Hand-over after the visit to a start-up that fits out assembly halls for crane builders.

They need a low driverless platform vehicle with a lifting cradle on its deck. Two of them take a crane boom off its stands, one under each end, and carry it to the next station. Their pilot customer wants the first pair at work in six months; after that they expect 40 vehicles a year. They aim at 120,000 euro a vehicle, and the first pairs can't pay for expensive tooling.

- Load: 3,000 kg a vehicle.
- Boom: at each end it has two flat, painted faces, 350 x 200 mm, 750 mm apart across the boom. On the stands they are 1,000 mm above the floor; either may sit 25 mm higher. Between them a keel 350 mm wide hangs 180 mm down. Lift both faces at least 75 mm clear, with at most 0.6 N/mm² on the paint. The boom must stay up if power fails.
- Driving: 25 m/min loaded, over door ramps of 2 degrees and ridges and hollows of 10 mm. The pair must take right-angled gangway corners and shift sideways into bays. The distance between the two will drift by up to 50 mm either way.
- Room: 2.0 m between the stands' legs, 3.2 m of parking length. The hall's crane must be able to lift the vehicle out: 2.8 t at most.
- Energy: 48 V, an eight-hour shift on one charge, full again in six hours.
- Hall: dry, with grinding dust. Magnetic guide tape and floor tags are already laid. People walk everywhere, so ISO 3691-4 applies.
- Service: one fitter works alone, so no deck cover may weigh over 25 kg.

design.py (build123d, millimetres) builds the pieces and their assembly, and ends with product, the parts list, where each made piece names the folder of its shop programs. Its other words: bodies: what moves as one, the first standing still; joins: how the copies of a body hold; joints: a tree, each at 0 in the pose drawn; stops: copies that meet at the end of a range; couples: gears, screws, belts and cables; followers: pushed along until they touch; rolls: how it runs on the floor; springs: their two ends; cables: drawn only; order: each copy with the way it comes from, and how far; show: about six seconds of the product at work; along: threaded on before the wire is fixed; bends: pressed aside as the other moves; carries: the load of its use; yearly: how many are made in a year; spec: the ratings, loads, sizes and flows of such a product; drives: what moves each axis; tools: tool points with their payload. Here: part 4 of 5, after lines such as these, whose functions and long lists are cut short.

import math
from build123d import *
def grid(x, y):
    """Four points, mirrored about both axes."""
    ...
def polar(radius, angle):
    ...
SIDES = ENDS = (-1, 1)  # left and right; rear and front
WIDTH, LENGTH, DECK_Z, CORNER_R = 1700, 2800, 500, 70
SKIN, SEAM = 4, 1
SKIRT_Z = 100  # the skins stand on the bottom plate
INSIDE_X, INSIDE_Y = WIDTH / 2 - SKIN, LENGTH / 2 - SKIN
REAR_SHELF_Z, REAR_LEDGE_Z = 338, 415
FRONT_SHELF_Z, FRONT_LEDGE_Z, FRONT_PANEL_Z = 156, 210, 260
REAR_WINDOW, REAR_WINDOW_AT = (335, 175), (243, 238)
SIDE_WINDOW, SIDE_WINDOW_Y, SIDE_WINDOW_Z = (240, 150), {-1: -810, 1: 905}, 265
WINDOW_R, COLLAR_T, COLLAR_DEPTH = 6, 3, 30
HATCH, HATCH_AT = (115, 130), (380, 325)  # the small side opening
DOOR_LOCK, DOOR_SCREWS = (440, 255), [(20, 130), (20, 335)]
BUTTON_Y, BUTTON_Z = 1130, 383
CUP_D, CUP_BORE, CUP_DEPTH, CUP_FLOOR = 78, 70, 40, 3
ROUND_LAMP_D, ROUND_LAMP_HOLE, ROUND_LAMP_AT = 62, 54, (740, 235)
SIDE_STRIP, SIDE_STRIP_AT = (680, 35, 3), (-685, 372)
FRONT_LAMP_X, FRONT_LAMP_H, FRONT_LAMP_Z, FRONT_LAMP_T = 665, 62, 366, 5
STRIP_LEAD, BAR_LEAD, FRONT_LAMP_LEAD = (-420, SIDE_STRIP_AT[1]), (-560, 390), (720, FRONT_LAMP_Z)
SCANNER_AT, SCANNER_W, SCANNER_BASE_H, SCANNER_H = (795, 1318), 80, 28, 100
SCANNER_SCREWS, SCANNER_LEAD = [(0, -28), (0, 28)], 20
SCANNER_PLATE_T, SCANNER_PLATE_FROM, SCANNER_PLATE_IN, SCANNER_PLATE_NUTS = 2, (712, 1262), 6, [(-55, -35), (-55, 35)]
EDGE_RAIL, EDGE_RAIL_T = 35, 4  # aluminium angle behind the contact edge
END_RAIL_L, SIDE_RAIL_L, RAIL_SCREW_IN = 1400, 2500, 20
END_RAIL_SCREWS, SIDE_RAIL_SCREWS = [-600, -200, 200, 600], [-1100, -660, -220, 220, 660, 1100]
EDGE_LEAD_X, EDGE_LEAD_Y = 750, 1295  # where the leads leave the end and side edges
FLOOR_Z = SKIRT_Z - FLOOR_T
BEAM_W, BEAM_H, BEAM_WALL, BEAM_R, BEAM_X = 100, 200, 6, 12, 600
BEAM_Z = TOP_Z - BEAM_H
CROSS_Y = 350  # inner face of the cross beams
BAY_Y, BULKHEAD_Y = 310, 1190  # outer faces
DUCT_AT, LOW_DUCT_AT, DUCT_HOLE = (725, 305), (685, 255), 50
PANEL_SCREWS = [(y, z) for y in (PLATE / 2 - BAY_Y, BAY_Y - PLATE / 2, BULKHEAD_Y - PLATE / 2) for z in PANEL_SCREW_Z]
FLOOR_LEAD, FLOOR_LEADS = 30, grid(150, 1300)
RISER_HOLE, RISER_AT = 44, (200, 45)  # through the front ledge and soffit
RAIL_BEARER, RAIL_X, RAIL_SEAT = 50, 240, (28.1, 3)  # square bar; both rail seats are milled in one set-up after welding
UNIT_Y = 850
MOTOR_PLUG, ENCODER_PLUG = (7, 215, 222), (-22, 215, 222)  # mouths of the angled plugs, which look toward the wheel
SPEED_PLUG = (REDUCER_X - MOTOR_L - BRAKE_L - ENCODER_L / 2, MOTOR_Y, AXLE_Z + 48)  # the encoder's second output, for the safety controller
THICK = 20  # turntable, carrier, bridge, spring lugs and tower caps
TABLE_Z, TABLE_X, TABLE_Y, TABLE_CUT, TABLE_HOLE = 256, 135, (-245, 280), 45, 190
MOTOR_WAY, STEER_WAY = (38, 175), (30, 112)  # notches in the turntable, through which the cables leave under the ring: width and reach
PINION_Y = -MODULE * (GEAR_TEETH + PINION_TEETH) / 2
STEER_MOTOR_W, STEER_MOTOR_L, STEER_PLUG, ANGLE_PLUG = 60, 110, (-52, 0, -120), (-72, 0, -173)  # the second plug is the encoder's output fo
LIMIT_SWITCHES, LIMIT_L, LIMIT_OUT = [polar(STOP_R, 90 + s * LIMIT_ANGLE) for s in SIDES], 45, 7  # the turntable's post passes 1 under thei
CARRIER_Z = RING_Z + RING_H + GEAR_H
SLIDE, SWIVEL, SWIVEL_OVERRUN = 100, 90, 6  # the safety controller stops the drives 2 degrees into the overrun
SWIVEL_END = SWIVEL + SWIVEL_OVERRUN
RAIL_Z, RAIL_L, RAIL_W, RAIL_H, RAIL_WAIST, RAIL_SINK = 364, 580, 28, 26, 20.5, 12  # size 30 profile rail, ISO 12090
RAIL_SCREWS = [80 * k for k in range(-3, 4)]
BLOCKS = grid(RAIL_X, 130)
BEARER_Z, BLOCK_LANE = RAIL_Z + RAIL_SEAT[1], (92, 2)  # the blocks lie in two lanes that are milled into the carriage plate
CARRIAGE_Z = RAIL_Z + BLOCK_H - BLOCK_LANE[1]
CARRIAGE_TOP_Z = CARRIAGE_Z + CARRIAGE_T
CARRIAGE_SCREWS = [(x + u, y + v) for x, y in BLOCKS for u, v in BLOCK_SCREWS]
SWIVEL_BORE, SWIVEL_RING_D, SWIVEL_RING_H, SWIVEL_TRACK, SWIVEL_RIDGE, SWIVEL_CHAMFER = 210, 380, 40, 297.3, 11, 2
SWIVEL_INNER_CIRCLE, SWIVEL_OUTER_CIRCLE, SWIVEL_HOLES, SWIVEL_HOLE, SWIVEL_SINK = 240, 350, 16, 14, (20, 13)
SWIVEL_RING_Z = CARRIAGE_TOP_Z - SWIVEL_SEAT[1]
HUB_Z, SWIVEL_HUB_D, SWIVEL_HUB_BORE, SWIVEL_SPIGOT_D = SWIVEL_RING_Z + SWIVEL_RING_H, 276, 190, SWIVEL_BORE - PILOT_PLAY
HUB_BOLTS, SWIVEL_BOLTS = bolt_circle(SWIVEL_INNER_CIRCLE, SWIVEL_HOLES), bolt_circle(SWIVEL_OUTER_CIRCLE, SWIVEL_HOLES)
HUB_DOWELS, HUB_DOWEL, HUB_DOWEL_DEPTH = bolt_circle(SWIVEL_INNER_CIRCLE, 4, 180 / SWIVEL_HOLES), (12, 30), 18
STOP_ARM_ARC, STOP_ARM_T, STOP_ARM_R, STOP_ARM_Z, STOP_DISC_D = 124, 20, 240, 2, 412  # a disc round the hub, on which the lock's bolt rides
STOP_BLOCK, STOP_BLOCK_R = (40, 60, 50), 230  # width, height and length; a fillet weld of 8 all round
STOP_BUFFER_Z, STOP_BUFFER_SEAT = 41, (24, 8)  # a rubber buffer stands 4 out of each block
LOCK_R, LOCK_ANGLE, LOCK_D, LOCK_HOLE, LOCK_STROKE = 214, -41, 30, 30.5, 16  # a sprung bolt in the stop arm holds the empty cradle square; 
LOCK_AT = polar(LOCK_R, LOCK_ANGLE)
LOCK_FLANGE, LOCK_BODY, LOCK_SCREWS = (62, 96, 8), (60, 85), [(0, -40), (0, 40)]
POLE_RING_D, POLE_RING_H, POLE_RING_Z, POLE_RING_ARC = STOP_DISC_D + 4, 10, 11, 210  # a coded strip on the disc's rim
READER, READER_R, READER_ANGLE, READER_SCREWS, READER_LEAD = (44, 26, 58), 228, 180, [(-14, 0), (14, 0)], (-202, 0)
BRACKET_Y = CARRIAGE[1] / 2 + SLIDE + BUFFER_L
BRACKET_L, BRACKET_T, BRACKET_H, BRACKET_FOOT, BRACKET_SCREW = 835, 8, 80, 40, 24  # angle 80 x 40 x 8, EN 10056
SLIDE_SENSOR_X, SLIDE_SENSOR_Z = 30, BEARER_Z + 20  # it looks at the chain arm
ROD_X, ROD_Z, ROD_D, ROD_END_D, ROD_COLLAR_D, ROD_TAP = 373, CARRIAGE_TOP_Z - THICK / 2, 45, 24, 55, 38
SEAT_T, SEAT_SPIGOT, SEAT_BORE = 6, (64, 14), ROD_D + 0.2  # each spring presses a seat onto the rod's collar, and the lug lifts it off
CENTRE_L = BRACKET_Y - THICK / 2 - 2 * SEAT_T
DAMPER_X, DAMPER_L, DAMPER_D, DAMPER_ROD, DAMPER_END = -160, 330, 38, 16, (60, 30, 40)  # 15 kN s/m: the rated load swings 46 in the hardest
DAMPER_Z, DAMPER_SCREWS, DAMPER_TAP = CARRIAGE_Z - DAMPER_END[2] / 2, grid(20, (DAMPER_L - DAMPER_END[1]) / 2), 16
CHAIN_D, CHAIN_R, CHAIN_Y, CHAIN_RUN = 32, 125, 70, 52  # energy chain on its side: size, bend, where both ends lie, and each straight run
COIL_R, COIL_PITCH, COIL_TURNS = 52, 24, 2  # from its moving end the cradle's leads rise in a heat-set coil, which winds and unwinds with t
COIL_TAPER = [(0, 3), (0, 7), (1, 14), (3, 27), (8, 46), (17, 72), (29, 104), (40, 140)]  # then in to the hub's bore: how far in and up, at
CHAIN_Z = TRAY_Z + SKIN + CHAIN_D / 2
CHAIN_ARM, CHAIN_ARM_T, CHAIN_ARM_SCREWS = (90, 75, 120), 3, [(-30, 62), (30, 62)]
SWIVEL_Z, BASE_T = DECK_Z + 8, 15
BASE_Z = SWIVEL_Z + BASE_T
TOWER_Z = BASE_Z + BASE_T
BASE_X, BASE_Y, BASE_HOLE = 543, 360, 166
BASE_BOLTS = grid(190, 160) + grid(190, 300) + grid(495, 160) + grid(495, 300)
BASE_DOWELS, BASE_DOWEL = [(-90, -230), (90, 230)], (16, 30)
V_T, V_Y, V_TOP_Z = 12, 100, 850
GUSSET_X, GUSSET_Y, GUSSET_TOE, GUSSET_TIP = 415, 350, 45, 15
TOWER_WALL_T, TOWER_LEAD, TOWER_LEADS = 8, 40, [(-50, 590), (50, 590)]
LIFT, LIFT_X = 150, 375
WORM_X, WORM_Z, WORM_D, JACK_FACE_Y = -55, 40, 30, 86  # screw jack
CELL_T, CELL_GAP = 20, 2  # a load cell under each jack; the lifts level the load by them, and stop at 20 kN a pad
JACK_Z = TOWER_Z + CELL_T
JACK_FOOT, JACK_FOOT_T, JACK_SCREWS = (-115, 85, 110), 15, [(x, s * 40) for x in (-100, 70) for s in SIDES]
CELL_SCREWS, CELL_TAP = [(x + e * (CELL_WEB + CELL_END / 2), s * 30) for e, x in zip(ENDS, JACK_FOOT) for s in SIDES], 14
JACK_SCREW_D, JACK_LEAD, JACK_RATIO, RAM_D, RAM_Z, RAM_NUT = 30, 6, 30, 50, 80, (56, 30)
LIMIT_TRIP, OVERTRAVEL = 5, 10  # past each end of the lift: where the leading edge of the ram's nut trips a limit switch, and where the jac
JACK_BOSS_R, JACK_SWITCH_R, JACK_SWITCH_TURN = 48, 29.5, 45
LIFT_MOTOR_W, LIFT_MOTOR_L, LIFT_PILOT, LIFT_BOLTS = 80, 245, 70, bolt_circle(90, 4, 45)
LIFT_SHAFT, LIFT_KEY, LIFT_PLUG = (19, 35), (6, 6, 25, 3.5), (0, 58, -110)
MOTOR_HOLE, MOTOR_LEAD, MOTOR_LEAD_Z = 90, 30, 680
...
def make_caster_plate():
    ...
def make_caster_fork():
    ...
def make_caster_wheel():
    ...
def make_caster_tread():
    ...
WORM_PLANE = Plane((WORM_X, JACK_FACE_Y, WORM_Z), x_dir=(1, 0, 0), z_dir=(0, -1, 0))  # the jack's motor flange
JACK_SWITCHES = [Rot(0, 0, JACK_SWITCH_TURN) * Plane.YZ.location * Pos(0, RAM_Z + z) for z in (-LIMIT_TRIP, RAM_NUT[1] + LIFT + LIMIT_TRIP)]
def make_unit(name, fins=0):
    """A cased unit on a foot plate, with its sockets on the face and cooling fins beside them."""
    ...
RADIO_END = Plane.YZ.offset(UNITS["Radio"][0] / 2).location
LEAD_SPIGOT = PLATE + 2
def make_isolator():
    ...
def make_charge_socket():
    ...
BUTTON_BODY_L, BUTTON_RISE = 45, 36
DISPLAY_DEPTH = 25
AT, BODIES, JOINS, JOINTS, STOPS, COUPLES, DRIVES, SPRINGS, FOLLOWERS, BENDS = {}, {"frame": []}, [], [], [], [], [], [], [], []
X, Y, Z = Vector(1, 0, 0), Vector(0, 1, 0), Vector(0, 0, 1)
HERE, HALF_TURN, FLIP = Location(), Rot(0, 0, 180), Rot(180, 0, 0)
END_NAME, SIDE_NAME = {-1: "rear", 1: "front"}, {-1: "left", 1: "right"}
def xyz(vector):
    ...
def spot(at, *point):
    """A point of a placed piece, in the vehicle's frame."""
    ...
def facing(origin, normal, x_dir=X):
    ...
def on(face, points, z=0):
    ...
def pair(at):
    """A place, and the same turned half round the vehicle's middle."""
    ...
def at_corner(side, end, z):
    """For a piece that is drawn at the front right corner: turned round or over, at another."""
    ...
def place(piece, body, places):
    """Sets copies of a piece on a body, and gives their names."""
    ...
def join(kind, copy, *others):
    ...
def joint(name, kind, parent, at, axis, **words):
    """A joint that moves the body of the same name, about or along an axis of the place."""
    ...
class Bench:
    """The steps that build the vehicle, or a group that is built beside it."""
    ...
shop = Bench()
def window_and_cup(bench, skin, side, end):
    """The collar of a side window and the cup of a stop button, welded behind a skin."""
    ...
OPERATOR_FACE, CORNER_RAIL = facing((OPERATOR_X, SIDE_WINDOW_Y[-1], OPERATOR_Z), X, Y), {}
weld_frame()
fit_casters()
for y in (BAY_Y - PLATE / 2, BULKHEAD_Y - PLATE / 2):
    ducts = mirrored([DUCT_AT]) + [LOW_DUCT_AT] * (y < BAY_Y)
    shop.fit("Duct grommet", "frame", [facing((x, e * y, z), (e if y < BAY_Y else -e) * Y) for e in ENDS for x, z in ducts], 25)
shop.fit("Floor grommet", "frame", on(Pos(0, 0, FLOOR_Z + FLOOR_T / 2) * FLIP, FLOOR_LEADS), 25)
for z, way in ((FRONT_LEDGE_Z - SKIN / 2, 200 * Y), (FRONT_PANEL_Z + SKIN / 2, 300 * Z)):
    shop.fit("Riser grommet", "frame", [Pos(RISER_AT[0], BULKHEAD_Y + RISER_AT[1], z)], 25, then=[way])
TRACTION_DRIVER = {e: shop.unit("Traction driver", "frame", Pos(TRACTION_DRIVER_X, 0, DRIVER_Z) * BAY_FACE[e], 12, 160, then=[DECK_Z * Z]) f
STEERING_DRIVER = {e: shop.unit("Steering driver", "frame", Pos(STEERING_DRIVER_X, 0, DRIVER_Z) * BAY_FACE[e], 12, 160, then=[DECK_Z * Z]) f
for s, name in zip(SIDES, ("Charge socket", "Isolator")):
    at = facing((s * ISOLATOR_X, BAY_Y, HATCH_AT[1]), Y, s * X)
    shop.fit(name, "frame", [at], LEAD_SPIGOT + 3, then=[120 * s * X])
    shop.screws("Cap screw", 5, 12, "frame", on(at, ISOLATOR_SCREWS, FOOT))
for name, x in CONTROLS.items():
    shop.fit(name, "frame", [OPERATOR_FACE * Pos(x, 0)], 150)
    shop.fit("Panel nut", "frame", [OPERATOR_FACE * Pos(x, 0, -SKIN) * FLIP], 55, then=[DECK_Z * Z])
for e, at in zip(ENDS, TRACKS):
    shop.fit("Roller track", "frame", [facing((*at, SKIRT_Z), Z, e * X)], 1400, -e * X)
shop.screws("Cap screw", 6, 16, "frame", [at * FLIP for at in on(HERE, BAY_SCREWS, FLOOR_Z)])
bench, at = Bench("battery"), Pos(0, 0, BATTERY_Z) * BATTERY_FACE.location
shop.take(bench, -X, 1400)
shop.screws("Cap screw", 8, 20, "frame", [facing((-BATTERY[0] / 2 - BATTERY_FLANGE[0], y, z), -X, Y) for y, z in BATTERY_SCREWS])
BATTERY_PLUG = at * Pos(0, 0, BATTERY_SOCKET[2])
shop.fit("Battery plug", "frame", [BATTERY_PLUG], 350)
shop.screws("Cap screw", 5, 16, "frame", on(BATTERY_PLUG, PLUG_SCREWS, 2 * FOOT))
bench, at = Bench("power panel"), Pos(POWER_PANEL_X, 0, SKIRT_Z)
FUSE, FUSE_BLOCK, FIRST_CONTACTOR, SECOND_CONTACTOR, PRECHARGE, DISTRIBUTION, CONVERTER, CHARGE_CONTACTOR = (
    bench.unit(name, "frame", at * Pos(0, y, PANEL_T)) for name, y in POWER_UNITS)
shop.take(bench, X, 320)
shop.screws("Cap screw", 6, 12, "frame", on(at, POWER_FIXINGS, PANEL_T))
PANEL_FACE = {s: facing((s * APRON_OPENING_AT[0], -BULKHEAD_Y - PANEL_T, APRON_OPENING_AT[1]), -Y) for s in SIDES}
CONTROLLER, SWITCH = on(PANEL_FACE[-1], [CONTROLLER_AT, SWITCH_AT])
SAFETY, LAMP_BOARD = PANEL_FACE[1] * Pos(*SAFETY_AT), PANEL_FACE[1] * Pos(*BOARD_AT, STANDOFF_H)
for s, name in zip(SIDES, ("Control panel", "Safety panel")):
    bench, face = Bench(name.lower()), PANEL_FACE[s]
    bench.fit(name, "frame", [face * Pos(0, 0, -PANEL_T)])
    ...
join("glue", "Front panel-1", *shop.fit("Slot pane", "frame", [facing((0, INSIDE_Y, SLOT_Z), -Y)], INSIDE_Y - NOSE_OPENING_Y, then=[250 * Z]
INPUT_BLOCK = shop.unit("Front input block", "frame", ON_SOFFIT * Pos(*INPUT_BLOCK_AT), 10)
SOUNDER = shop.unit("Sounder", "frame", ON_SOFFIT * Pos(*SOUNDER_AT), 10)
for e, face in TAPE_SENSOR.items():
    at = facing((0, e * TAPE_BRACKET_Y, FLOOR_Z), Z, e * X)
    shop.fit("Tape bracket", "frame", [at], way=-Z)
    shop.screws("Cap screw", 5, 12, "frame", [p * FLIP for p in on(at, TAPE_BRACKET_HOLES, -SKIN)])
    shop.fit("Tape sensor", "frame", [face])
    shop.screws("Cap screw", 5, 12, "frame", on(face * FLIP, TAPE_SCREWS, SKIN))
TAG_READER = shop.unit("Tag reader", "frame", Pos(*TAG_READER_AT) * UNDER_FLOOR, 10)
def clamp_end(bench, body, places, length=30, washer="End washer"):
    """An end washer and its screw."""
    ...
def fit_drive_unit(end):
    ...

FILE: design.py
UNIT = dict(zip(ENDS, pair(Pos(0, -UNIT_Y, 0))))
for e in ENDS:
    fit_drive_unit(e)


# ---------------------------------------------------------------- 5. slide and swivel
def slide_bracket(end):
    """A bracket with its buffers; the front one carries the slide sensor."""
    bench = Bench(f"{END_NAME[end]} slide bracket")
    bench.fit("Slide bracket", "frame", [BRACKETS[end]])
    buffers = bench.fit("Buffer", "frame", [facing((x, end * BRACKET_Y, BUFFER_Z), -end * Y) for x, _ in BRACKET_BUFFERS])
    if end > 0:
        bench.unit("Slide sensor", "frame", SLIDE_SENSOR, 10)
    return bench, buffers[0]


def fit_centring_springs(bench):
    """Two rods through the carriage's lugs; on each end a seat, a spring, a second seat and the bracket."""
    lugs = bench.fit("Spring lug", "slide", [facing((s * ROD_X, 0, ROD_Z), Z, s * X) for s in SIDES])
    bench.screws("Cap screw", 8, 30, "slide", on(HERE, LUG_TAPS, ROD_Z + SPRING_LUG_TOP))
    rods = bench.fit("Spring rod", "frame", [facing((s * ROD_X, 0, ROD_Z), Y) for s in SIDES], BRACKET_Y + 40)
    for e in ENDS:
        for s, lug, rod in zip(SIDES, lugs, rods):
            name, at = f"{END_NAME[e]} {SIDE_NAME[s]} spring seat", facing((s * ROD_X, e * THICK / 2, ROD_Z), e * Y)
            seat, = bench.fit("Spring seat", name, [at], BRACKET_Y + 20)
            spring, = bench.fit("Centring spring", name, [at * Pos(0, 0, SEAT_T)], BRACKET_Y + 20)
            bench.fit("Spring seat", "frame", [at * Pos(0, 0, CENTRE_L + 2 * SEAT_T) * FLIP], 40, -Z)
            joint(name, "slide", "frame", at, Z, range=[0, SLIDE])
            SPRINGS.append({"copy": spring, "from": ["frame", xyz(spot(at, 0, 0, SEAT_T + CENTRE_L))], "to": [name, xyz(spot(at, 0, 0, SEAT_T))]})
            STOPS.append({"joint": name, "at": 0, "between": [seat, rod]})
            FOLLOWERS.append({"joint": name, "between": [seat, lug], "toward": -1})


def fit_slide():
    for s in SIDES:
        at = Pos(s * RAIL_X, 0, RAIL_Z)
        rail, = place("Profile rail", "frame", [at])
        blocks = place("Rail block", "slide", [Pos(x, y, RAIL_Z) for x, y in BLOCKS if x * s > 0])
        shop.put([rail, *blocks], Z, 150)
        for near, shift in ((False, -60), (True, 60)):  # the blocks are pushed off the screws that they cover
            holes_now = [(0, y) for y in RAIL_SCREWS if (abs(y) < BLOCKS[-1][1]) == near]
            shop.screws("Cap screw", 8, 30, "frame", on(at, holes_now, RAIL_H - RAIL_SINK), aside={b: [0, e * shift, 0] for e, b in zip(ENDS, blocks)})

    # the carriage is built on the bench, with its lock, damper, springs and brackets
    bench, under, top = Bench("carriage"), Pos(0, 0, CARRIAGE_Z), Pos(0, 0, CARRIAGE_TOP_Z)
    plate, = bench.fit("Carriage plate", "slide", [under])
    faces = [top * Rot(0, 0, s * (STOP_ARM_ARC / 2 + SWIVEL_END)) * facing((STOP_BLOCK_R, 0, STOP_BUFFER_Z), -s * Y, s * X) for s in SIDES]
    stops = bench.fit("Stop block", "slide", faces, way=Y)
    join("weld", plate, *stops, *bench.fit("Lock guide", "slide", [top * Pos(*LOCK_AT) * Rot(0, 0, LOCK_ANGLE + 90)]))
    cushions = bench.fit("Swivel buffer", "slide", [at * Pos(0, 0, -STOP_BUFFER_SEAT[1]) for at in faces], 30)
    lock = bench.put(place("Lock solenoid", "slide", [LOCK]) + place("Lock bolt", "swivel lock", [LOCK]), -Z, 80)
    bench.screws("Cap screw", 6, 20, "slide", [at * FLIP for at in on(LOCK, LOCK_SCREWS, -LOCK_FLANGE[2])])
    bench.fit("Chain arm", "slide", [under * Pos(COIL_R, CHAIN_Y)], way=-Z)
    bench.screws("Cap screw", 6, 12, "slide", [at * FLIP for at in on(under * Pos(COIL_R, CHAIN_Y), CHAIN_ARM_SCREWS, -CHAIN_ARM_T)])
    damper = Pos(DAMPER_X, 0, DAMPER_Z)
    bench.put(place("Damper body", "slide", [damper]) + place("Damper rod", "frame", [damper * Plane.XZ.location]), -Z, 60)
    bench.screws("Cap screw", 8, 35, "slide", on(top, DAMPER_HOLES))
    fit_centring_springs(bench)
    buffers = []
    for e in ENDS:
        group, buffer = slide_bracket(e)
        buffers.append(buffer)
        bench.take(group, e * Y, 60)
        clamp_end(bench, "frame", [facing((s * ROD_X, e * (BRACKET_Y + BRACKET_T), ROD_Z), e * Y) for s in SIDES], 40)
        bench.screws("Cap screw", 8, 20, "frame", [facing((DAMPER_X, e * (BRACKET_Y + BRACKET_T), DAMPER_Z), e * Y)])
    shop.take(bench, Z, 250)
    shop.screws("Cap screw", 10, 35, "slide", on(top, CARRIAGE_SCREWS))
    shop.screws("Cap screw", 10, 25, "frame", [p for at in BRACKETS.values() for p in on(at, BRACKET_FEET, BRACKET_T)])
    seat = Pos(0, 0, SWIVEL_RING_Z)
    shop.put(place("Swivel ring outer", "slide", [seat]) + place("Swivel ring inner", "swivel", [seat]), Z, 80)
    shop.screws("Cap screw", 12, 45, "slide", on(seat, SWIVEL_BOLTS, SWIVEL_RING_H - SWIVEL_SINK[1]))

    bench = Bench("swivel hub")
    hub, = bench.fit("Swivel hub", "swivel", [Pos(0, 0, HUB_Z)])
    arm, = bench.fit("Stop arm", "swivel", [Pos(0, 0, HUB_Z + STOP_ARM_Z)])
    join("weld", hub, arm)
    join("glue", arm, *bench.fit("Pole ring", "swivel", [Pos(0, 0, HUB_Z + POLE_RING_Z) * Rot(0, 0, READER_ANGLE - POLE_RING_ARC / 2)]))
    join("press", hub, *bench.fit("Hub dowel", "swivel", on(HERE, HUB_DOWELS, BASE_Z - HUB_DOWEL[1])))
    shop.take(bench, Z, 60)
    shop.fit("Angle reader", "slide", [ANGLE_READER])
    shop.screws("Cap screw", 5, 16, "slide", on(top, READER_TAPS, FOOT))

    joint("slide", "slide", "frame", under, Y, range=[-SLIDE, SLIDE])
    joint("swivel lock", "slide", "slide", LOCK, Z, range=[-LOCK_STROKE, 0])
    # Before it sets a load down the vehicle turns under it until the reader shows 0 and the bolt springs in.
    joint("swivel", "hinge", "slide", Pos(0, 0, SWIVEL_RING_Z + SWIVEL_RING_H / 2), Z, range=[-SWIVEL_END, SWIVEL_END], after={"swivel lock": -LOCK_STROKE}, holds_by=[lock[1], arm])
    DRIVES.append({"joint": "swivel lock", "by": lock, "rated": 30, "peak": 60, "speed": 100})
    BENDS.extend([cushion, arm] for cushion in cushions)
    for s, buffer, stop in zip(SIDES, buffers, stops):
        STOPS.append({"joint": "slide", "at": s * SLIDE, "between": [plate, buffer]})
        STOPS.append({"joint": "swivel", "at": s * SWIVEL_END, "between": [arm, stop]})


BRACKETS = {e: facing((0, e * BRACKET_Y, BEARER_Z), Z, e * X) for e in ENDS}
SLIDE_SENSOR, LOCK = facing((SLIDE_SENSOR_X, BRACKET_Y, SLIDE_SENSOR_Z), -Y), Pos(*LOCK_AT, CARRIAGE_Z)
ANGLE_READER = Pos(*polar(READER_R, READER_ANGLE), CARRIAGE_TOP_Z) * Rot(0, 0, READER_ANGLE - 90)
fit_slide()


# ---------------------------------------------------------------- 6. cradle, lifts and boxes
def weld_cradle():
    bench = Bench("cradle")
    base, = bench.fit("Cradle base", "swivel", [Pos(0, 0, BASE_Z)])
    plates = bench.fit("V plate", "swivel", pair(Pos(0, V_Y - V_T / 2, 0)))
    ties = bench.fit("Throat tie", "swivel", pair(Pos(0, V_Y - 1.5 * V_T, TOWER_Z)), 300)
    walls = bench.fit("Tower wall", "swivel", pair(Pos(BASE_X, 0, 0)), way=X)
    liners = bench.fit("V liner", "swivel", pair(HERE), 300)
    join("weld", base, *plates, *ties, *walls)
    for plate, tie, turn in zip(plates, ties, pair(HERE)):
        gussets = bench.fit("Gusset", "swivel", [turn * Pos(s * GUSSET_X, V_Y, TOWER_Z) for s in SIDES], way=Y)
        join("weld", plate, tie, *walls, *liners, *gussets)
        join("weld", base, *gussets)
    return bench


def fit_pad(bench, side, at, plate):
    """The shoe on its two pins, and the pad on the shoe."""
    name, lift = f"{SIDE_NAME[side]} pad", f"{SIDE_NAME[side]} lift"
    sides = [at * rocker_face(e).location for e in ENDS]
    levellers = bench.fit("Leveller", lift, on(at, LEVELLERS, LIFT_PLATE[2]), 30)
    bench.fit("Thrust washer", lift, [face * Pos(0, 0, (SHOE[1] / 2 - SHOE[3] - LIFT_PLATE[1] / 2 - ROCKER_WASHER[2]) / 2) for face in sides], 20)
    shoe, = bench.fit("Pad shoe", name, [at * Pos(0, 0, SHOE[2]) * FLIP], 80, -Z)
    join("press", plate, *bench.fit("Rocker pin", lift, [face * Pos(0, 0, (SHOE_BACK - LIFT_PLATE[1]) / 2 - ROCKER_PIN[1]) for face in sides], 40))
    bench.fit("Load pad", name, [at * Pos(0, 0, PAD_Z - LIFT_PLATE_Z)], 80)
    bench.screws("Button screw", 6, 12, name, on(at, PAD_SCREWS, PAD_TOP_Z - PAD_SINK[1] - LIFT_PLATE_Z))
    joint(name, "hinge", lift, at * Pos(0, 0, ROCKER_Z), Y, range=[-ROCK, ROCK], holds_by="load")  # it lies flat under the load
    STOPS.extend({"joint": name, "at": s * ROCK, "between": [shoe, plate]} for s in SIDES)
    BENDS.extend([leveller, shoe] for leveller in levellers)


def fit_tower(side):
    name, turn = SIDE_NAME[side], TOWER[side]
    lift, screw_body, rotor_body = f"{name} lift", f"{name} jack screw", f"{name} lift rotor"
    bench, foot = Bench(f"{name} jack"), turn * Pos(LIFT_X, 0, JACK_Z)
    flange = foot * WORM_PLANE.location
    jack = place("Jack housing", "swivel", [foot]) + place("Jack ram", lift, [foot]) + place("Jack screw", screw_body, [foot]) + place("Jack worm", rotor_body, [flange])
    bench.put(jack, Z, 350)
    bench.fit("Limit switch", "swivel", [foot * at * Pos(0, 0, JACK_SWITCH_R) for at in JACK_SWITCHES])
    bench.fit("Switch nut", "swivel", [foot * at * Pos(0, 0, JACK_BOSS_R) for at in JACK_SWITCHES])
    shop.fit("Motor grommet", "swivel", [turn * facing((MOTOR_X, V_Y - V_T / 2, MOTOR_LEAD_Z), Y)])
    shop.fit("Load cell", "swivel", [turn * Pos(LIFT_X, 0, TOWER_Z)], 350)
    shop.screws("Cap screw", 10, 30, "swivel", on(foot, CELL_SCREWS, -CELL_GAP))
    shop.take(bench, Z, 350)
    shop.screws("Cap screw", 10, 25, "swivel", on(foot, JACK_SCREWS, JACK_FOOT_T))
    motor = shop.put(place("Lift motor", "swivel", [flange]) + place("Lift rotor", rotor_body, [flange]), side * Y, 300)
    shop.screws("Cap screw", 6, 25, "swivel", [at * FLIP for at in on(flange, LIFT_BOLTS, -10)])
    shop.fit("Motor shield", "swivel", [turn], 300)
    shop.screws("Cap screw", 8, 16, "swivel", on(turn, SHIELD_SCREWS, TOWER_Z + SKIN))

    bench, at = Bench(f"{name} cap"), turn * Pos(LIFT_X, 0, V_TOP_Z)
    bench.fit("Tower cap", "swivel", [at])
    for hanging in (p * FLIP for p in on(at, GUIDES)):
        sleeve, = bench.fit("Guide sleeve", "swivel", [hanging])
        join("press", sleeve, *bench.fit("Guide bush", "swivel", [hanging * Pos(0, 0, SLEEVE_L - GUIDE_BUSH[1]), hanging * Pos(0, 0, GUIDE_BUSH[1] - SLEEVE_PILOT) * FLIP]))
    bench.screws("Sunk screw", 6, 30, "swivel", on(at, CAP_SLEEVE_SCREWS, THICK))
    shop.take(bench, Z, SLEEVE_L + 60)
    shop.screws("Cap screw", 6, 35, "swivel", on(at, CAP_HOLES, THICK))
    bench, at, sunk = Bench(f"{name} lift plate"), turn * Pos(LIFT_X, 0, LIFT_PLATE_Z), LIFT_PLATE[2] - LIFT_SINK[1]
    plate, = bench.fit("Lift plate", lift, [at])
    bench.fit("Guide rod", lift, on(at, GUIDES, LIFT_RECESS), way=-Z)
    bench.screws("Cap screw", 12, 35, lift, on(at, GUIDES, sunk))
    fit_pad(bench, side, at, plate)
    shop.take(bench, Z, GUIDE_L + 20)
    shop.fit("Cap screw M12x35", lift, on(at, [(0, 0)], sunk), 90)

    joint(lift, "slide", "swivel", at, Z, range=[0, LIFT + OVERTRAVEL])  # up to the jack's own end; the controller stops at LIFT, the switch between the two
    STOPS.append({"joint": lift, "at": LIFT + OVERTRAVEL, "between": [jack[1], jack[0]]})
    joint(screw_body, "hinge", "swivel", foot * Pos(0, 0, WORM_Z), Z)
    joint(rotor_body, "hinge", "swivel", flange, Z)
    COUPLES.append({"follows": screw_body, "drive": lift, "ratio": -360 / JACK_LEAD, "between": [jack[2], jack[1]], "unit": True})
    COUPLES.append({"follows": rotor_body, "drive": screw_body, "ratio": JACK_RATIO, "between": [jack[3], jack[2]], "unit": True})
    DRIVES.append({"joint": lift, "by": motor, "rated": 20000, "peak": 25000, "speed": 10, "brake": True})  # 1 kW through worm and screw, 20% efficient; the driver's current is held to the jack's rating

def fit_box(side):
    name, wall = SIDE_NAME[side], TOWER[side] * Pos(BASE_X, 0, 0)
    inside, outside = wall * Plane.YZ.offset(BOX_T).location, wall * Plane.YZ.offset(BOX_W).location * Pos(0, BOX_DOOR_Z)
    bench = Bench(f"{name} box")
    shell, = bench.fit("Box shell", "swivel", [wall])
    bench.clinch(shell, 5, "swivel", [at * FLIP for at in on(outside, BOX_DOOR_SCREWS, -BOX_T) + on(wall, RADIO_TAPS, BOX_TOP_Z - BOX_T)])
    back, = bench.fit("Box back", "swivel", [wall], way=-X)
    bench.clinch(back, 5, "swivel", [at * FLIP for at in on(inside, ears("Lift driver", *LIFT_DRIVER_AT), -BOX_T)])
    ends = [bench.fit("Box end", "swivel", [wall * Pos(0, e * (BOX_Y - BOX_T / 2), 0)], way=e * Y)[0] for e in ENDS]
    join("weld", shell, back, *ends)
    join("weld", back, *ends)
    for e, end in zip(ENDS, ends):
        join("glue", end, *bench.fit("Display", "swivel", [wall * facing((DISPLAY_X, e * BOX_Y, DISPLAY_Z), e * Y, -e * X)]))
    bench.fit("Cable gland" if side < 0 else "Blanking plug", "swivel", [inside * Pos(*BOX_LEAD, -BOX_T) * FLIP], 30)
    bench.fit("Gland nut", "swivel", on(inside, [BOX_LEAD]), 20)
    LIFT_DRIVER[side] = bench.unit("Lift driver", "swivel", inside * Pos(*LIFT_DRIVER_AT))
    shop.take(bench, side * X, 300)
    shop.screws("Cap screw", 8, 12, "swivel", on(inside, BOX_SCREWS))
    shop.fit("Tower grommet", "swivel", on(inside, TOWER_LEADS, -(TOWER_WALL_T + BOX_T) / 2), BOX_W + 30)
    bench = Bench(f"{name} box door")
    bench.fit("Box door", "swivel", [outside])
    bench.fit("Handle", "swivel", on(outside, mirrored([(HANDLE_Y, HANDLE_Z)]), BOX_DOOR[2]))
    bench.screws("Cap screw", 5, 10, "swivel", [at * FLIP for at in on(outside, HANDLE_SCREWS)])
    shop.take(bench, side * X, 60)
    shop.screws("Button screw", 5, 8, "swivel", on(outside, BOX_DOOR_SCREWS, BOX_DOOR[2]))


TOWER, LIFT_DRIVER = {-1: HALF_TURN, 1: HERE}, {}
plate, = shop.fit("Swivel plate", "swivel", [Pos(0, 0, SWIVEL_Z)])
shop.screws("Sunk screw", 12, 80, "swivel", on(HERE, HUB_BOLTS, BASE_Z))
join("press", plate, *shop.fit("Cradle dowel", "swivel", on(HERE, BASE_DOWELS, SWIVEL_Z)))
shop.take(weld_cradle(), Z, 60)
shop.screws("Hex bolt", 12, 30, "swivel", on(HERE, BASE_BOLTS, TOWER_Z))
shop.fit("Blanking plug", "swivel", [Pos(*LOCK_AT, TOWER_Z)], 30)
for s in SIDES:
    fit_tower(s)
    fit_box(s)
RADIO = TOWER[-1] * Pos(BASE_X + RADIO_AT[0], RADIO_AT[1], BOX_TOP_Z) * HALF_TURN
shop.put(place("Radio", "swivel", [RADIO]) + place("Radio lamp", "swivel", on(RADIO * RADIO_END, RADIO_LAMPS)), Z, 140)
shop.screws("Cap screw", 5, 10, "swivel", on(RADIO, RADIO_SCREWS, FOOT))
shop.screws("Button screw", 5, 8, "swivel", on(TOWER[1] * Pos(BASE_X, 0, 0), RADIO_TAPS, BOX_TOP_Z))  # they shut the same holes in the right box

# ---------------------------------------------------------------- 7. deck covers; all four slide in and out under the locked cradle
DECK = Pos(0, 0, DECK_Z)
shop.fit("Middle cover", "frame", pair(DECK), WIDTH / 2, X)
shop.fit("End cover", "frame", pair(DECK), 200, Y)
shop.screws("Sunk screw", 6, 16, "frame", on(DECK, DECK_TAPS))


# ---------------------------------------------------------------- 8. scanners, buttons, panels, lamps and contact edges
def fit_stop_button(bench, side, end):
    at = facing((side * (INSIDE_X - CUP_DEPTH), end * BUTTON_Y, BUTTON_Z), side * X, Y)
    seat = [at * Pos(0, 0, CUP_FLOOR)]
    bench.put(place("Stop button", "frame", seat) + place("Stop button head", "frame", seat), side * X, 100)
    by_window = [(SIDE_WINDOW_Y[end] - end * BUTTON_Y) * Y, (SIDE_WINDOW_Z + SIDE_WINDOW[1] / 4 - BUTTON_Z) * Z, 200 * side * X]
    bench.fit("Stop button nut", "frame", [at * FLIP], 50, then=by_window if bench is shop else ())


SCANNER = {(s, e): Pos(s * SCANNER_AT[0], e * SCANNER_AT[1], z + SCANNER_PLATE_T) for e, z in zip(ENDS, (REAR_SHELF_Z, FRONT_SHELF_Z)) for s in SIDES}
for (s, e), at in SCANNER.items():
    bench, nuts, under = Bench(f"{END_NAME[e]} {SIDE_NAME[s]} scanner plate"), [(s * x, y) for x, y in SCANNER_PLATE_NUTS], SCANNER_PLATE_T + SKIN
    plate, = bench.fit("Scanner plate", "frame", [at_corner(s, e, at.position.Z - SCANNER_PLATE_T / 2)])
    bench.clinch(plate, 5, "frame", on(at, nuts))
    shop.take(bench, e * Y, 150)
    shop.screws("Cap screw", 5, 10, "frame", on(at * FLIP, nuts, under))
    shop.put(place("Scanner base", "frame", [at]) + place("Scanner hood", "frame", [at]), e * Y, 150)
    shop.screws("Cap screw", 5, 16, "frame", on(at * FLIP, SCANNER_SCREWS, under))
for s in SIDES:
    name, outside = SIDE_NAME[s], facing((s * WIDTH / 2, 0, 0), s * X, s * Y)
    fit_stop_button(shop, s, -1)
    bench = Bench(f"{name} panel")
    panel, = bench.fit(f"{name.title()} panel", "frame", [Pos(s * INSIDE_X, 0, 0)])
    window_and_cup(bench, panel, s, 1)
    fit_stop_button(bench, s, 1)
    shop.take(bench, s * X, 120)
    shop.screws("Sunk screw", 5, 16, "frame", on(outside, [(s * y, z) for y, z in PANEL_SCREWS]))

    bench, rear = Bench(f"{name} door"), facing((0, -LENGTH / 2, 0), -Y)
    door, = bench.fit(f"{name.title()} door", "frame", [Pos(0, -INSIDE_Y, 0)])
    join("weld", door, *bench.fit("Rear collar", "frame", on(rear, [(s * REAR_WINDOW_AT[0], REAR_WINDOW_AT[1])], -SKIN - COLLAR_DEPTH), way=-Z))
    shop.take(bench, -Y, 60)
    shop.screws("Sunk screw", 5, 10, "frame", on(rear, [(s * x, z) for x, z in DOOR_SCREWS]))
    shop.screws("Button screw", 6, 12, "frame", on(rear, [(s * DOOR_LOCK[0], DOOR_LOCK[1])]))

    lamps = shop.fit("Round lamp", "frame", on(rear, [(s * ROUND_LAMP_AT[0], ROUND_LAMP_AT[1])]))
    lamps += shop.fit("Side strip", "frame", on(outside, [(s * SIDE_STRIP_AT[0], SIDE_STRIP_AT[1])]))
    join("glue", f"{name.title()} quarter-1", *lamps)
    join("glue", "Front panel-1", *shop.fit("Front lamp", "frame", [facing((0, 0, FRONT_LAMP_Z), s * Z, s * X)], way=Y))
join("glue", "Rear apron-1", *shop.fit("Lamp bar", "frame", [Pos(0, -INSIDE_Y, REAR_LEDGE_Z)], way=-Y))
RAIL_AT = {"End": facing((0, LENGTH / 2, FLOOR_Z), -Z), "Side": facing((WIDTH / 2, 0, FLOOR_Z), -Z, -Y)}
for kind, screws, way in (("End", END_RAIL_SCREWS, Y), ("Side", SIDE_RAIL_SCREWS, X)):
    rails = shop.fit(f"{kind} rail", "frame", pair(RAIL_AT[kind]))
    shop.screws("Cap screw", 6, 12, "frame", [p for at in pair(RAIL_AT[kind]) for p in on(at, [(x, RAIL_SCREW_IN) for x in screws], EDGE_RAIL_T)])
    for sign, rail, edge in zip((1, -1), rails, shop.fit(f"{kind} edge", "frame", pair(HERE), 100, way)):
        corners = [corner for at, corner in CORNER_RAIL.items() if way.dot(Vector(at)) == sign]
        join("glue", edge, rail, *corners)  # edges and lamps come with adhesive backs

CABLES, BEND = [], 3.2  # radius of a bend, in diameters
RED, ORANGE, GREY, GREEN, WHITE = "#b02020 plastic", "#d9731e plastic", "#55585c plastic", "#2f7d45 plastic", "white plastic"


def cable(d, *way, finish="black rubber"):
    """A cable through corner points, each on the body named before it; the corners are rounded, and a fourth number gives one a radius of its own."""
    body, corners = "frame", []
    for item in way:
        if isinstance(item, str):
            body = item
        else:
            x, y, z, radius = (*item, BEND * d)[:4]
            corners.append((body, Vector(x, y, z), radius))
    runs = [(b[1] - a[1]).normalized() for a, b in zip(corners, corners[1:])]
    through = [(*corners[0][:2], runs[0])]
    for (body, corner, radius), before, after in zip(corners[1:], runs, runs[1:]):
        back = radius * math.tan(math.radians(before.get_angle(after)) / 2)
        points = [(body, corner - back * before, before), (body, corner + back * after, after)] if back > 0.1 else [(body, corner, after)]
        through += [p for p in points if (p[1] - through[-1][1]).length > 0.1]
    through.append((*corners[-1][:2], runs[-1]))
    CABLES.append({"d": d, "finish": finish, "through": [[body, xyz(point), xyz(run)] for body, point, run in through]})


def leaves(unit, at, k, out):
    """From socket k of a unit, straight out."""
    face = UNITS[unit][2] + SOCKET_H
    return [spot(at, UNITS[unit][3][k], 0, z) for z in (face, face + out)]


def leaves_to(unit, at, k, plane):
    """The same, as far as a plane that lies so far from the vehicle's origin."""
    way = spot(at, 0, 0, 1) - at.position
    return leaves(unit, at, k, plane - leaves(unit, at, k, 0)[0].dot(way))


def enters(unit, at, k, out):
    return leaves(unit, at, k, out)[::-1]


def terminal(side, k, row, out):
    """From terminal k of a strip, counted from its outer end, straight out; row 1 is the upper."""
    return [spot(PANEL_FACE[side], side * (STRIP_L / 2 - 5 - 10 * k), STRIP_Y + 12 * row, z) for z in (STRIP_H, STRIP_H + out)]


def field(side, k):
    """From a lower terminal outward, in a lane of its own; the inner terminals' lanes lie under the others."""
    start, turn = terminal(side, k, -1, 34 + 7 * (k % 12))
    way = [start, turn] + [level(turn, SKIRT_Z + 18)] * (k >= 12)
    return way + [Vector(side * 450, turn.Y, way[-1].Z)]


def duct(side, k, y):
    """Place k in the bundle that runs beside a main beam."""
    u, v = polar(8.5, 72 * k) if k > 14 else polar(16, 360 * k / 14) if k else (0, 0)
    return Vector(side * DUCT_AT[0] + u, y, DUCT_AT[1] + v)


def along_duct(side, k, y):
    way = field(side, k)
    return way + [duct(side, k, way[-1].Y), duct(side, k, y)]


def level(point, z):
    return Vector(point.X, point.Y, z)


def from_port(side, k, y):
    """From sensor port k of the controller on that side, up behind the door and along the middle of the duct."""
    unit, at = ("Safety controller", SAFETY) if side > 0 else ("Vehicle controller", CONTROLLER)
    start, turn = (spot(at, SENSOR_PORTS[unit][k], SENSOR_PORT_Y, UNITS[unit][2] + SOCKET_H + w) for w in (0, 24 + 7 * k))
    return [start, turn, level(turn, 350), (side * 450, turn.Y, 350), duct(side, 15 + k, turn.Y), duct(side, 15 + k, y)]


# ---------------------------------------------------------------- 48 V
ISOLATOR_Z, ISOLATOR_Y = HATCH_AT[1], BAY_Y - LEAD_SPIGOT


def link(d, first, second, z, *between, **words):
    """From a socket of the power panel up to a level, across and down into another; each is a unit, its place and the socket's number."""
    cable(d, *leaves_to(*first, z), *[(x, y, z) for x, y in between], *leaves_to(*second, z)[::-1], **words)


def from_battery(pole, out, z):
    """From the battery's plug in a loop that lets it be drawn and laid aside, then along the rear bay wall."""
    start, turn = (spot(BATTERY_PLUG, *PLUG_POLES[pole], PLUG_L + w) for w in (0, out))
    return [start, turn, (turn.X, -285, z), (520, -285, z)]


cable(12, *from_battery(1, 110, 210), *leaves_to("Main fuse", FUSE, 0, 210)[::-1], finish=RED)
cable(12, *from_battery(0, 135, 230), (520, DISTRIBUTION.position.Y, 230), *leaves_to("Distribution block", DISTRIBUTION, 0, 230)[::-1])
cable(12, *leaves("Main fuse", FUSE, 1, 60), (ISOLATOR_X, -190, ISOLATOR_Z + 10), (ISOLATOR_X, ISOLATOR_Y, ISOLATOR_Z + 10), finish=RED)
cable(12, (ISOLATOR_X, ISOLATOR_Y, ISOLATOR_Z - 10), (ISOLATOR_X, -60, ISOLATOR_Z - 10), *enters("Fuse block", FUSE_BLOCK, 4, 105), finish=RED)
link(12, ("Fuse block", FUSE_BLOCK, 5), ("Contactor", FIRST_CONTACTOR, 1), 235, finish=RED)
link(12, ("Contactor", FIRST_CONTACTOR, 0), ("Contactor", SECOND_CONTACTOR, 0), 235, finish=RED)
link(12, ("Contactor", SECOND_CONTACTOR, 1), ("Distribution block", DISTRIBUTION, 7), 235, finish=RED)
link(6, ("Contactor", FIRST_CONTACTOR, 3), ("Fuse block", FUSE_BLOCK, 2), 220, finish=RED)
link(4, ("Fuse block", FUSE_BLOCK, 3), ("Precharge resistor", PRECHARGE, 0), 210, (695, -150), (695, -10), finish=RED)
link(4, ("Precharge resistor", PRECHARGE, 1), ("Distribution block", DISTRIBUTION, 8), 185, finish=RED)
link(5, ("Fuse block", FUSE_BLOCK, 1), ("Converter", CONVERTER, 1), 205, (575, -150), (575, 110), finish=RED)
link(5, ("Distribution block", DISTRIBUTION, 9), ("Converter", CONVERTER, 2), 190)
link(8, ("Charge contactor", CHARGE_CONTACTOR, 0), ("Fuse block", FUSE_BLOCK, 0), 215, (562, 180), (562, -140), finish=RED)
link(8, ("Charge contactor", CHARGE_CONTACTOR, 1), ("Distribution block", DISTRIBUTION, 1), 215)
for k, x, z, finish in ((2, 6 - ISOLATOR_X, 240, RED), (3, -6 - ISOLATOR_X, 228, "black rubber")):  # beside the battery, clear of its way out
    cable(8, (x, ISOLATOR_Y, ISOLATOR_Z - 6), (x, 272, ISOLATOR_Z - 6), (x, 272, z), (640, 284, z), *leaves_to("Charge contactor", CHARGE_CONTACTOR, k, z)[::-1], finish=finish)
cable(4, *along_duct(-1, 12, 200), (-ISOLATOR_X, 250, ISOLATOR_Z + 10), (-ISOLATOR_X, ISOLATOR_Y, ISOLATOR_Z + 10), finish=GREY)

# ---------------------------------------------------------------- drive units
RISE_Y, UNDER_RING_Z, SWITCH_LEAD_Z, DRIVE_LOOP = CROSS_Y + BEAM_W + 12, TABLE_Z + 7.5, 445.5, [(160, 130), (160, -150)]


def down_the_ring(end, start, z, x, y):
    """Up in front of the cross beam, round a loose loop over the carrier's ribs that takes up twist and travel, and down through the roller ring."""
    loop = [spot(UNIT[end], *p, z) for p in DRIVE_LOOP]
    return [*start, level(start[-1], z), *loop, f"{END_NAME[end]} suspension", spot(UNIT[end], x, y, z), f"{END_NAME[end]} steering", spot(UNIT[end], x, y, UNDER_RING_Z)]


def to_monitor(end, k, y):
    """From sensor port k of the safety controller under the right main beam into a drive bay."""
    return [*from_port(1, k, end * y), (660, end * y, BEAM_Z - 20), Vector(200, end * y, BEAM_Z - 20)]


def low_duct(end, k, shift):
    """From socket k of the distribution block through a bay wall."""
    x, z = LOW_DUCT_AT[0] + shift, LOW_DUCT_AT[1]
    return [*leaves_to("Distribution block", DISTRIBUTION, k, z), (x, DISTRIBUTION.position.Y + end * 90, z), (x, end * 445, z)]


for e in ENDS:
    traction, steering, unit = TRACTION_DRIVER[e], STEERING_DRIVER[e], UNIT[e]
    cable(15, *low_duct(e, 3 if e < 0 else 5, -7), (400, e * 445, DRIVER_Z), *enters("Traction driver", traction, 3, 51), finish=ORANGE)
    cable(8, *low_duct(e, 4 if e < 0 else 6, 9), (450, e * 435, 125), (0, e * 435, 125), *leaves_to("Steering driver", steering, 4, 435)[::-1], finish=ORANGE)
    cable(7, *leaves("Traction driver", traction, 0, 26), *enters("Steering driver", steering, 5, 41), finish=GREY)
    for d, k, z, x, plug, finish in ((13, 2, 413, 7, MOTOR_PLUG, ORANGE), (7, 1, 423.5, -5, ENCODER_PLUG, GREEN)):
        way = ((x, 150, UNDER_RING_Z), (plug[0], 185, plug[2]), plug)
        cable(d, *down_the_ring(e, leaves_to("Traction driver", traction, k, RISE_Y), z, x, -20), *[spot(unit, *p) for p in way], finish=finish)
    way = ((-STEER_WAY[1], 0, UNDER_RING_Z), (-STEER_WAY[1], 0, 190), (-STEER_WAY[1], PINION_Y, 190), (STEER_PLUG[0], PINION_Y, 190), (STEER_PLUG[0], PINION_Y, TABLE_Z + STEER_PLUG[2]))
    cable(9, *down_the_ring(e, leaves_to("Steering driver", steering, 3, RISE_Y), 432, -22, 0), *[spot(unit, *p) for p in way], finish=ORANGE)
    way = ((-14, 148, UNDER_RING_Z), (-14, 155, 206), (*SPEED_PLUG[:2], 206), SPEED_PLUG)
    cable(6, *down_the_ring(e, to_monitor(e, 1 + e, 470), 440, -14, -20), *[spot(unit, *p) for p in way])
    way = ((-STEER_WAY[1], 9, UNDER_RING_Z), (-STEER_WAY[1], 9, 175), (-STEER_WAY[1], PINION_Y, 175), (ANGLE_PLUG[0], PINION_Y, 175), (ANGLE_PLUG[0], PINION_Y, TABLE_Z + ANGLE_PLUG[2]))
    cable(6, *down_the_ring(e, to_monitor(e, 2 + e, 480), 451, -22, 9), *[spot(unit, *p) for p in way])
    for k, switch in zip((1, 2), sorted((spot(unit, *p, CARRIER_Z - LIMIT_OUT + LIMIT_L) for p in LIMIT_SWITCHES), key=lambda p: p.X)):
        start = leaves_to("Steering driver", steering, k, RISE_Y)
        cable(4, *start, level(start[1], SWITCH_LEAD_Z), level(switch, SWITCH_LEAD_Z), f"{END_NAME[e]} suspension", switch, finish=GREY)
    k = 1 + (e > 0)
    cable(7, *along_duct(-1, k, e * RISE_Y), (-520, e * RISE_Y, DRIVER_Z), *leaves_to("Steering driver", steering, 0, RISE_Y)[::-1], finish=GREY)

# ---------------------------------------------------------------- cradle
FLOOR_LANE_Z, UNDER_BEAM_Z, CHAIN_X = TOWER_Z + 32, BEAM_Z - 13, COIL_R + 2 * CHAIN_R


def through_chain(u=0, v=0):
    """Along the energy chain from its fixed end to the chain arm, so far outside and above its middle."""
    radius, z = CHAIN_R + u, CHAIN_Z + v
    apex = CHAIN_Y + CHAIN_RUN + radius
    return [(CHAIN_X + u, CHAIN_Y, z), (CHAIN_X + u, apex, z, radius), "slide", (COIL_R - u, apex, z, radius), (COIL_R - u, CHAIN_Y, z)]


def from_left(k, y, u, v):
    """From the left duct under the main beam beside the battery, clear of its way out, over the tray and through the chain."""
    z = CHAIN_Z + v
    return [*along_duct(-1, k, -265), (-680, y, UNDER_BEAM_Z), (-520, y, UNDER_BEAM_Z), (-450, y, z), (CHAIN_X + u, y, z), *through_chain(u, v)]


def from_right(y, u, v):
    """Likewise from the right."""
    z, over = CHAIN_Z + v, CHAIN_Z + 20 + 2 * v
    return [(560, y, UNDER_BEAM_Z), (530, y, UNDER_BEAM_Z), (470, y, over), (CHAIN_X + u, y, over), (CHAIN_X + u, CHAIN_Y - 30, z), *through_chain(u, v)]


def up_the_hub(inside, v, z):
    """Round the coil, so far inside and above the thickest lead, and up through the hub."""
    steps = [(0, COIL_PITCH * k / 8) for k in range(8 * COIL_TURNS)]
    steps += [(inward, steps[-1][1] + up) for inward, up in COIL_TAPER]
    corners = [(*polar((COIL_R - inside - inward) / math.cos(math.pi / 8), -45 * (k + 0.5)), CHAIN_Z + v + up) for k, (inward, up) in enumerate(steps)]
    return [*corners, "swivel", (*corners[-1][:2], z)]


def into_box(side, hole, k, shift=(0, 0), out=50):
    """Through a lead hole of the tower wall to socket k of the lift driver."""
    y, z = moved([shift], *TOWER_LEADS[hole])[0]
    return [*[spot(TOWER[side], x, y, z) for x in (BASE_X - 35, BASE_X + 72 + out)], *enters("Lift driver", LIFT_DRIVER[side], k, out)]


def past_jack(side, z):
    return [spot(TOWER[side], x, -72, z) for x in (150, 440)]


cable(CHAIN_D, *through_chain(), finish="#1b1c1e plastic")
cable(15, *leaves_to("Distribution block", DISTRIBUTION, 2, UNDER_BEAM_Z), (620, -90, UNDER_BEAM_Z), *from_right(-90, 0, 0)[1:], *up_the_hub(0, 0, FLOOR_LANE_Z),
      *past_jack(1, FLOOR_LANE_Z), *into_box(1, 0, 0, (0, -7.6), 70), finish=ORANGE)
cable(7, *from_left(3, -286, 11.5, 0), *up_the_hub(11.5, 0, FLOOR_LANE_Z), *past_jack(-1, FLOOR_LANE_Z), *into_box(-1, 0, 0, (-4, -8)), finish=GREY)
cable(15, "swivel", *into_box(-1, 0, 1, (0, 7.6))[::-1], *past_jack(-1, FLOOR_LANE_Z + 16)[::-1], *past_jack(1, FLOOR_LANE_Z + 16), *into_box(1, 0, 1, (0, 7.6)), finish=ORANGE)
for s in SIDES:
    plug_y, plug_z = JACK_FACE_Y - LIFT_PLUG[2], MOTOR_Z + LIFT_PLUG[1]
    way = ((MOTOR_X, plug_y, plug_z), (MOTOR_X, plug_y - 30, plug_z), (MOTOR_X, 120, MOTOR_LEAD_Z), (MOTOR_X, 60, MOTOR_LEAD_Z), (450, 60, MOTOR_LEAD_Z))
    cable(13, "swivel", *[spot(TOWER[s], *p) for p in way], *into_box(s, 1, 3, (0, 5)))
    jack = TOWER[s] * Pos(LIFT_X, 0, JACK_Z)
    cable(4, "swivel", *[spot(jack, CELL_SCREWS[-1][0], JACK_FOOT[2] / 2 + y, z - CELL_T / 2) for y, z in ((0, 0), (20, 0), (20, 35))], *into_box(s, 1, 2, (-9, -7), 35), finish=GREY)
    for k, switch, u in zip((6, 7), JACK_SWITCHES, (0, 9)):
        start, out = (spot(jack * switch, 0, 0, JACK_SWITCH_R + LIMIT_L + w) for w in (0, 26 + u))
        cable(4, "swivel", start, out, level(out, TOWER_LEADS[1][1]), *into_box(s, 1, k, (u, -9), 35), finish=GREY)
    for e, k in zip(ENDS, (4, 5)):
        back = [spot(TOWER[s], BASE_X + DISPLAY_X, e * y, DISPLAY_Z) for y in (BOX_Y - DISPLAY_DEPTH, 150)]
        cable(4, "swivel", *back, *enters("Lift driver", LIFT_DRIVER[s], k, 70), finish=GREY)
in_box = [spot(TOWER[-1], BASE_X + x, y, z) for x, y, z in ((-48, *BOX_LEAD), (90, *BOX_LEAD), (90, BOX_LEAD[0], 560), (150, -46, 582), (-35, -46, 582))]
cable(6, *along_duct(1, 9, -200), (690, -130, UNDER_BEAM_Z), *from_right(-130, 8, 8), *up_the_hub(20, 8, FLOOR_LANE_Z - 9), *past_jack(-1, FLOOR_LANE_Z - 9), *in_box[::-1],
      *[spot(RADIO * RADIO_END, *RADIO_SOCKET, w) for w in (66, SOCKET_H)], finish=WHITE)
cable(5, *from_left(4, -279, 0, -11), (COIL_R, 0, CHAIN_Z - 11), (*LOCK_AT, CHAIN_Z - 11), (*LOCK_AT, CARRIAGE_Z - LOCK_BODY[1]), finish=GREY)
for way, w in ((from_left(5, -270, -11, 0), 2.5), ([*from_port(1, 4, -230), (690, -160, UNDER_BEAM_Z), *from_right(-160, -8, 8)], -2.5)):  # the angle reader's two outputs
    x, y, z = READER_LEAD[0], READER_LEAD[1] + w, CHAIN_Z + 60 + w
    socket = spot(ANGLE_READER, w, -READER[1] / 2, 16)
    cable(4, *way, (way[-1][0], 40 - w, way[-1][2]), (110, 40 - w, z), (110, 100, z), (x, 100, z), (x, y, z), (x, y, socket.Z), socket, finish=GREY)
for s, way in ((-1, from_port(-1, 0, 250)), (1, along_duct(1, 10, 250))):  # the slide sensor's measured value, and its safe outputs
    socket = spot(SLIDE_SENSOR, s * 10, -UNITS["Slide sensor"][1] / 2, 9)
    cable(4, *way, (s * 680, 293, UNDER_BEAM_Z), (s * 520, 293, UNDER_BEAM_Z), (s * 470, 293, CHAIN_Z), (s * 400, 325, CHAIN_Z), (socket.X, 325, CHAIN_Z),
          (socket.X, 325, 320), level(socket, 353), socket, finish=GREY)

# ---------------------------------------------------------------- 24 V, stop circuit, sensors and lamps
cable(8, *along_duct(1, 0, 100), *enters("Converter", CONVERTER, 0, 80))
for k, unit, contactor, socket in ((1, "Contactor", FIRST_CONTACTOR, 2), (2, "Contactor", SECOND_CONTACTOR, 2), (11, "Charge contactor", CHARGE_CONTACTOR, 4)):
    coil_lead = enters(unit, contactor, socket, 70)
    cable(5, *along_duct(1, k, coil_lead[0].Y - 50), *coil_lead, finish=GREY)
for k, x in zip((12, 13, 14), CONTROLS.values()):
    behind = [spot(OPERATOR_FACE, x, 0, -BUTTON_BODY_L - w) for w in (30, 0)]
    cable(5, *along_duct(1, k, behind[0].Y - 30), *behind, finish=GREY)
for unit, at, side, terminals in (("Vehicle controller", CONTROLLER, -1, (2, 6, 9, 13)), ("Network switch", SWITCH, -1, (19, 23)), ("Safety controller", SAFETY, 1, (23, 20, 16))):
    for k, t in enumerate(terminals):
        cable(7, *leaves(unit, at, k, 125 - UNITS[unit][2] - SOCKET_H + 8 * k), *terminal(side, t, 1, 125 - STRIP_H + 8 * k)[::-1])
for x, t in zip(BOARD_PLUGS, (8, 4, 1)):
    cable(6, *[spot(LAMP_BOARD, x, BOARD_PLUG_Y, z) for z in (BOARD_T + BOARD_PLUG_H, 90)], *terminal(1, t, 1, 90 + STANDOFF_H - STRIP_H)[::-1])
cable(12, *terminal(-1, 25, -1, 60), *terminal(1, 25, -1, 60)[::-1])

BUTTON_END_X, EDGE_LEAD_Z, UNDER_LEDGE_Z = INSIDE_X - CUP_DEPTH + CUP_FLOOR - BUTTON_BODY_L, 75, 125


def from_button(side, end, k):
    low = duct(side, k, end * BUTTON_Y)
    return [(side * BUTTON_END_X, end * BUTTON_Y, BUTTON_Z), level(low, BUTTON_Z), low]


def up_from_edge(side, start, x, y, z):
    """From a contact edge's inner face up through a corner opening."""
    return [start, (side * x, y, EDGE_LEAD_Z), (side * x, y, z)]


for s, first in zip(SIDES, (6, 3)):
    cable(5, *along_duct(s, first, STRIP_LEAD[0]), (s * 780, STRIP_LEAD[0], STRIP_LEAD[1]), (s * WIDTH / 2, *STRIP_LEAD), finish=GREY)
    cable(5, *along_duct(s, first + 1, 0)[:-1], *from_button(s, -1, first + 1)[::-1], finish="#e8b020 plastic")
    scanner = SCANNER[s, -1].position
    cable(6, *field(s, first + 2), level(scanner, 265), scanner)
    cable(5, *field(s, first + 3), *[(s * ROUND_LAMP_AT[0], y - LENGTH / 2, ROUND_LAMP_AT[1]) for y in (60, 20)], finish=GREY)
    cable(5, *field(s, first + 4), *up_from_edge(s, (s * WIDTH / 2, -EDGE_LEAD_Y, EDGE_LEAD_Z), 785, -EDGE_LEAD_Y, 161)[::-1], finish="#e8b020 plastic")
cable(5, *field(1, 8), *up_from_edge(1, (EDGE_LEAD_X, -LENGTH / 2, EDGE_LEAD_Z), EDGE_LEAD_X, -1330, 140)[::-1], finish="#e8b020 plastic")
cable(5, *field(-1, 11), *[(BAR_LEAD[0], y - INSIDE_Y, BAR_LEAD[1]) for y in (40, 0)], finish=GREY)
for s, end in ((-1, spot(TAG_READER, 55, 0, 20)), (1, Vector(TAPE_HEAD[0] / 2, -TAPE_SENSOR_Y, TAPE_Z))):
    start, turn = terminal(s, 20, -1, TAPE_SENSOR_Y - BULKHEAD_Y - PANEL_T - STRIP_H)
    cable(5, start, turn, level(turn, end.Z), end, finish=GREY)

# the front: every lead comes down into a socket of the input block
INTO_BLOCK = [enters("Front input block", INPUT_BLOCK, k, out) for k, out in enumerate((40, 54, 64, 0, 108, 98, 88, 78, 68, 58, 48))]
cable(9, *along_duct(-1, 0, 1260), (-500, 1260, INTO_BLOCK[0][0].Z), *INTO_BLOCK[0])
cable(4, *leaves("Sounder", SOUNDER, 0, 23), *INTO_BLOCK[10], finish=GREY)
for s, button, lamp in ((-1, 1, 2), (1, 5, 4)):
    cable(5, *from_button(s, 1, 7), duct(s, 7, 1280), (s * 500, 1280, INTO_BLOCK[button][0].Z), *INTO_BLOCK[button], finish="#e8b020 plastic")
    cable(5, *[(s * FRONT_LAMP_LEAD[0], LENGTH / 2 - y, FRONT_LAMP_Z) for y in (0, 60)], (s * 500, 1300, INTO_BLOCK[lamp][0].Z), *INTO_BLOCK[lamp], finish=GREY)
BELOW = [[SCANNER[s, 1].position, level(SCANNER[s, 1].position, UNDER_LEDGE_Z)] for s in SIDES]
BELOW.append(up_from_edge(1, (EDGE_LEAD_X, LENGTH / 2, EDGE_LEAD_Z), EDGE_LEAD_X, 1335, UNDER_LEDGE_Z - 10))
BELOW.append([(TAPE_HEAD[0] / 2, TAPE_SENSOR_Y, TAPE_Z), (*FLOOR_LEADS[-1], TAPE_Z), (*FLOOR_LEADS[-1], UNDER_LEDGE_Z + 10)])
for way, k, (u, v) in zip(BELOW, (6, 7, 8, 9), grid(7, 7)):
    riser = Vector(RISER_AT[0] + u, BULKHEAD_Y + RISER_AT[1] + v, Vector(way[-1]).Z)
    cable(6 if k < 8 else 5, *way, riser, level(riser, INTO_BLOCK[k][0].Z), *INTO_BLOCK[k])


# ================================================================ the vehicle
def copies(piece, places):
    return [at * piece for at in places]


if __name__ == "__main__":
    assembly = Compound(children=[
        *copies(make_bottom_plate(), AT["Bottom plate"]),  # Bottom plate
        *copies(make_bay_wall(), AT["Bay wall"]),  # Bay wall
        *copies(make_bulkhead(), AT["Bulkhead"]),  # Bulkhead
        *copies(make_main_beam(), AT["Main beam"]),  # Main beam
        *copies(make_cross_beam(), AT["Cross beam"]),  # Cross beam
        *copies(make_cable_tray(), AT["Cable tray"]),  # Cable tray
        *copies(make_battery_stop(), AT["Battery stop"]),  # Battery stop
        *copies(make_operator_plate(), AT["Operator plate"]),  # Operator plate
        *copies(make_corner_rail(), AT["Corner rail"]),  # Corner rail
        *copies(make_caster_pad(), AT["Caster pad"]),  # Caster pad
        *copies(make_lifting_lug(), AT["Lifting lug"]),  # Lifting lug
        *copies(make_rail_bearer(), AT["Rail bearer"]),  # Rail bearer
        *copies(make_drive_bearer(), AT["Drive bearer"]),  # Drive bearer
        *copies(make_rear_apron(), AT["Rear apron"]),  # Rear apron
        *copies(make_clinch_nut(5), AT["Clinch nut M5"]),  # Clinch nut M5
        *copies(make_clinch_nut(6), AT["Clinch nut M6"]),  # Clinch nut M6
        *copies(make_rear_infill(), AT["Rear infill"]),  # Rear infill
        *copies(make_rear_ledge(), AT["Rear ledge"]),  # Rear ledge
        *copies(make_left_quarter(), AT["Left quarter"]),  # Left quarter
        *copies(make_side_collar(), AT["Side collar"]),  # Side collar
        *copies(make_button_cup(), AT["Button cup"]),  # Button cup
        *copies(make_right_quarter(), AT["Right quarter"]),  # Right quarter
        *copies(make_rim_band(), AT["Rim band"]),  # Rim band
        *copies(make_front_skirt(), AT["Front skirt"]),  # Front skirt
        *copies(make_front_ledge(), AT["Front ledge"]),  # Front ledge
        *copies(make_front_soffit(), AT["Front soffit"]),  # Front soffit
        *copies(make_front_panel(), AT["Front panel"]),  # Front panel
        *copies(make_top_plate(), AT["Top plate"]),  # Top plate
        *copies(make_caster_plate(), AT["Caster plate"]),  # Caster plate
        *copies(make_caster_fork(), AT["Caster fork"]),  # Caster fork
        *copies(make_caster_wheel(), AT["Caster wheel"]),  # Caster wheel
        *copies(make_caster_tread(), AT["Caster tread"]),  # Caster tread
        *copies(make_grommet(*GROMMETS["Duct grommet"]), AT["Duct grommet"]),  # Duct grommet
        *copies(make_grommet(*GROMMETS["Floor grommet"]), AT["Floor grommet"]),  # Floor grommet
        *copies(make_grommet(*GROMMETS["Riser grommet"]), AT["Riser grommet"]),  # Riser grommet
        *copies(make_unit("Traction driver", 14), AT["Traction driver"]),  # Traction driver
        *copies(make_unit("Steering driver", 12), AT["Steering driver"]),  # Steering driver
        *copies(make_charge_socket(), AT["Charge socket"]),  # Charge socket
        *copies(make_isolator(), AT["Isolator"]),  # Isolator
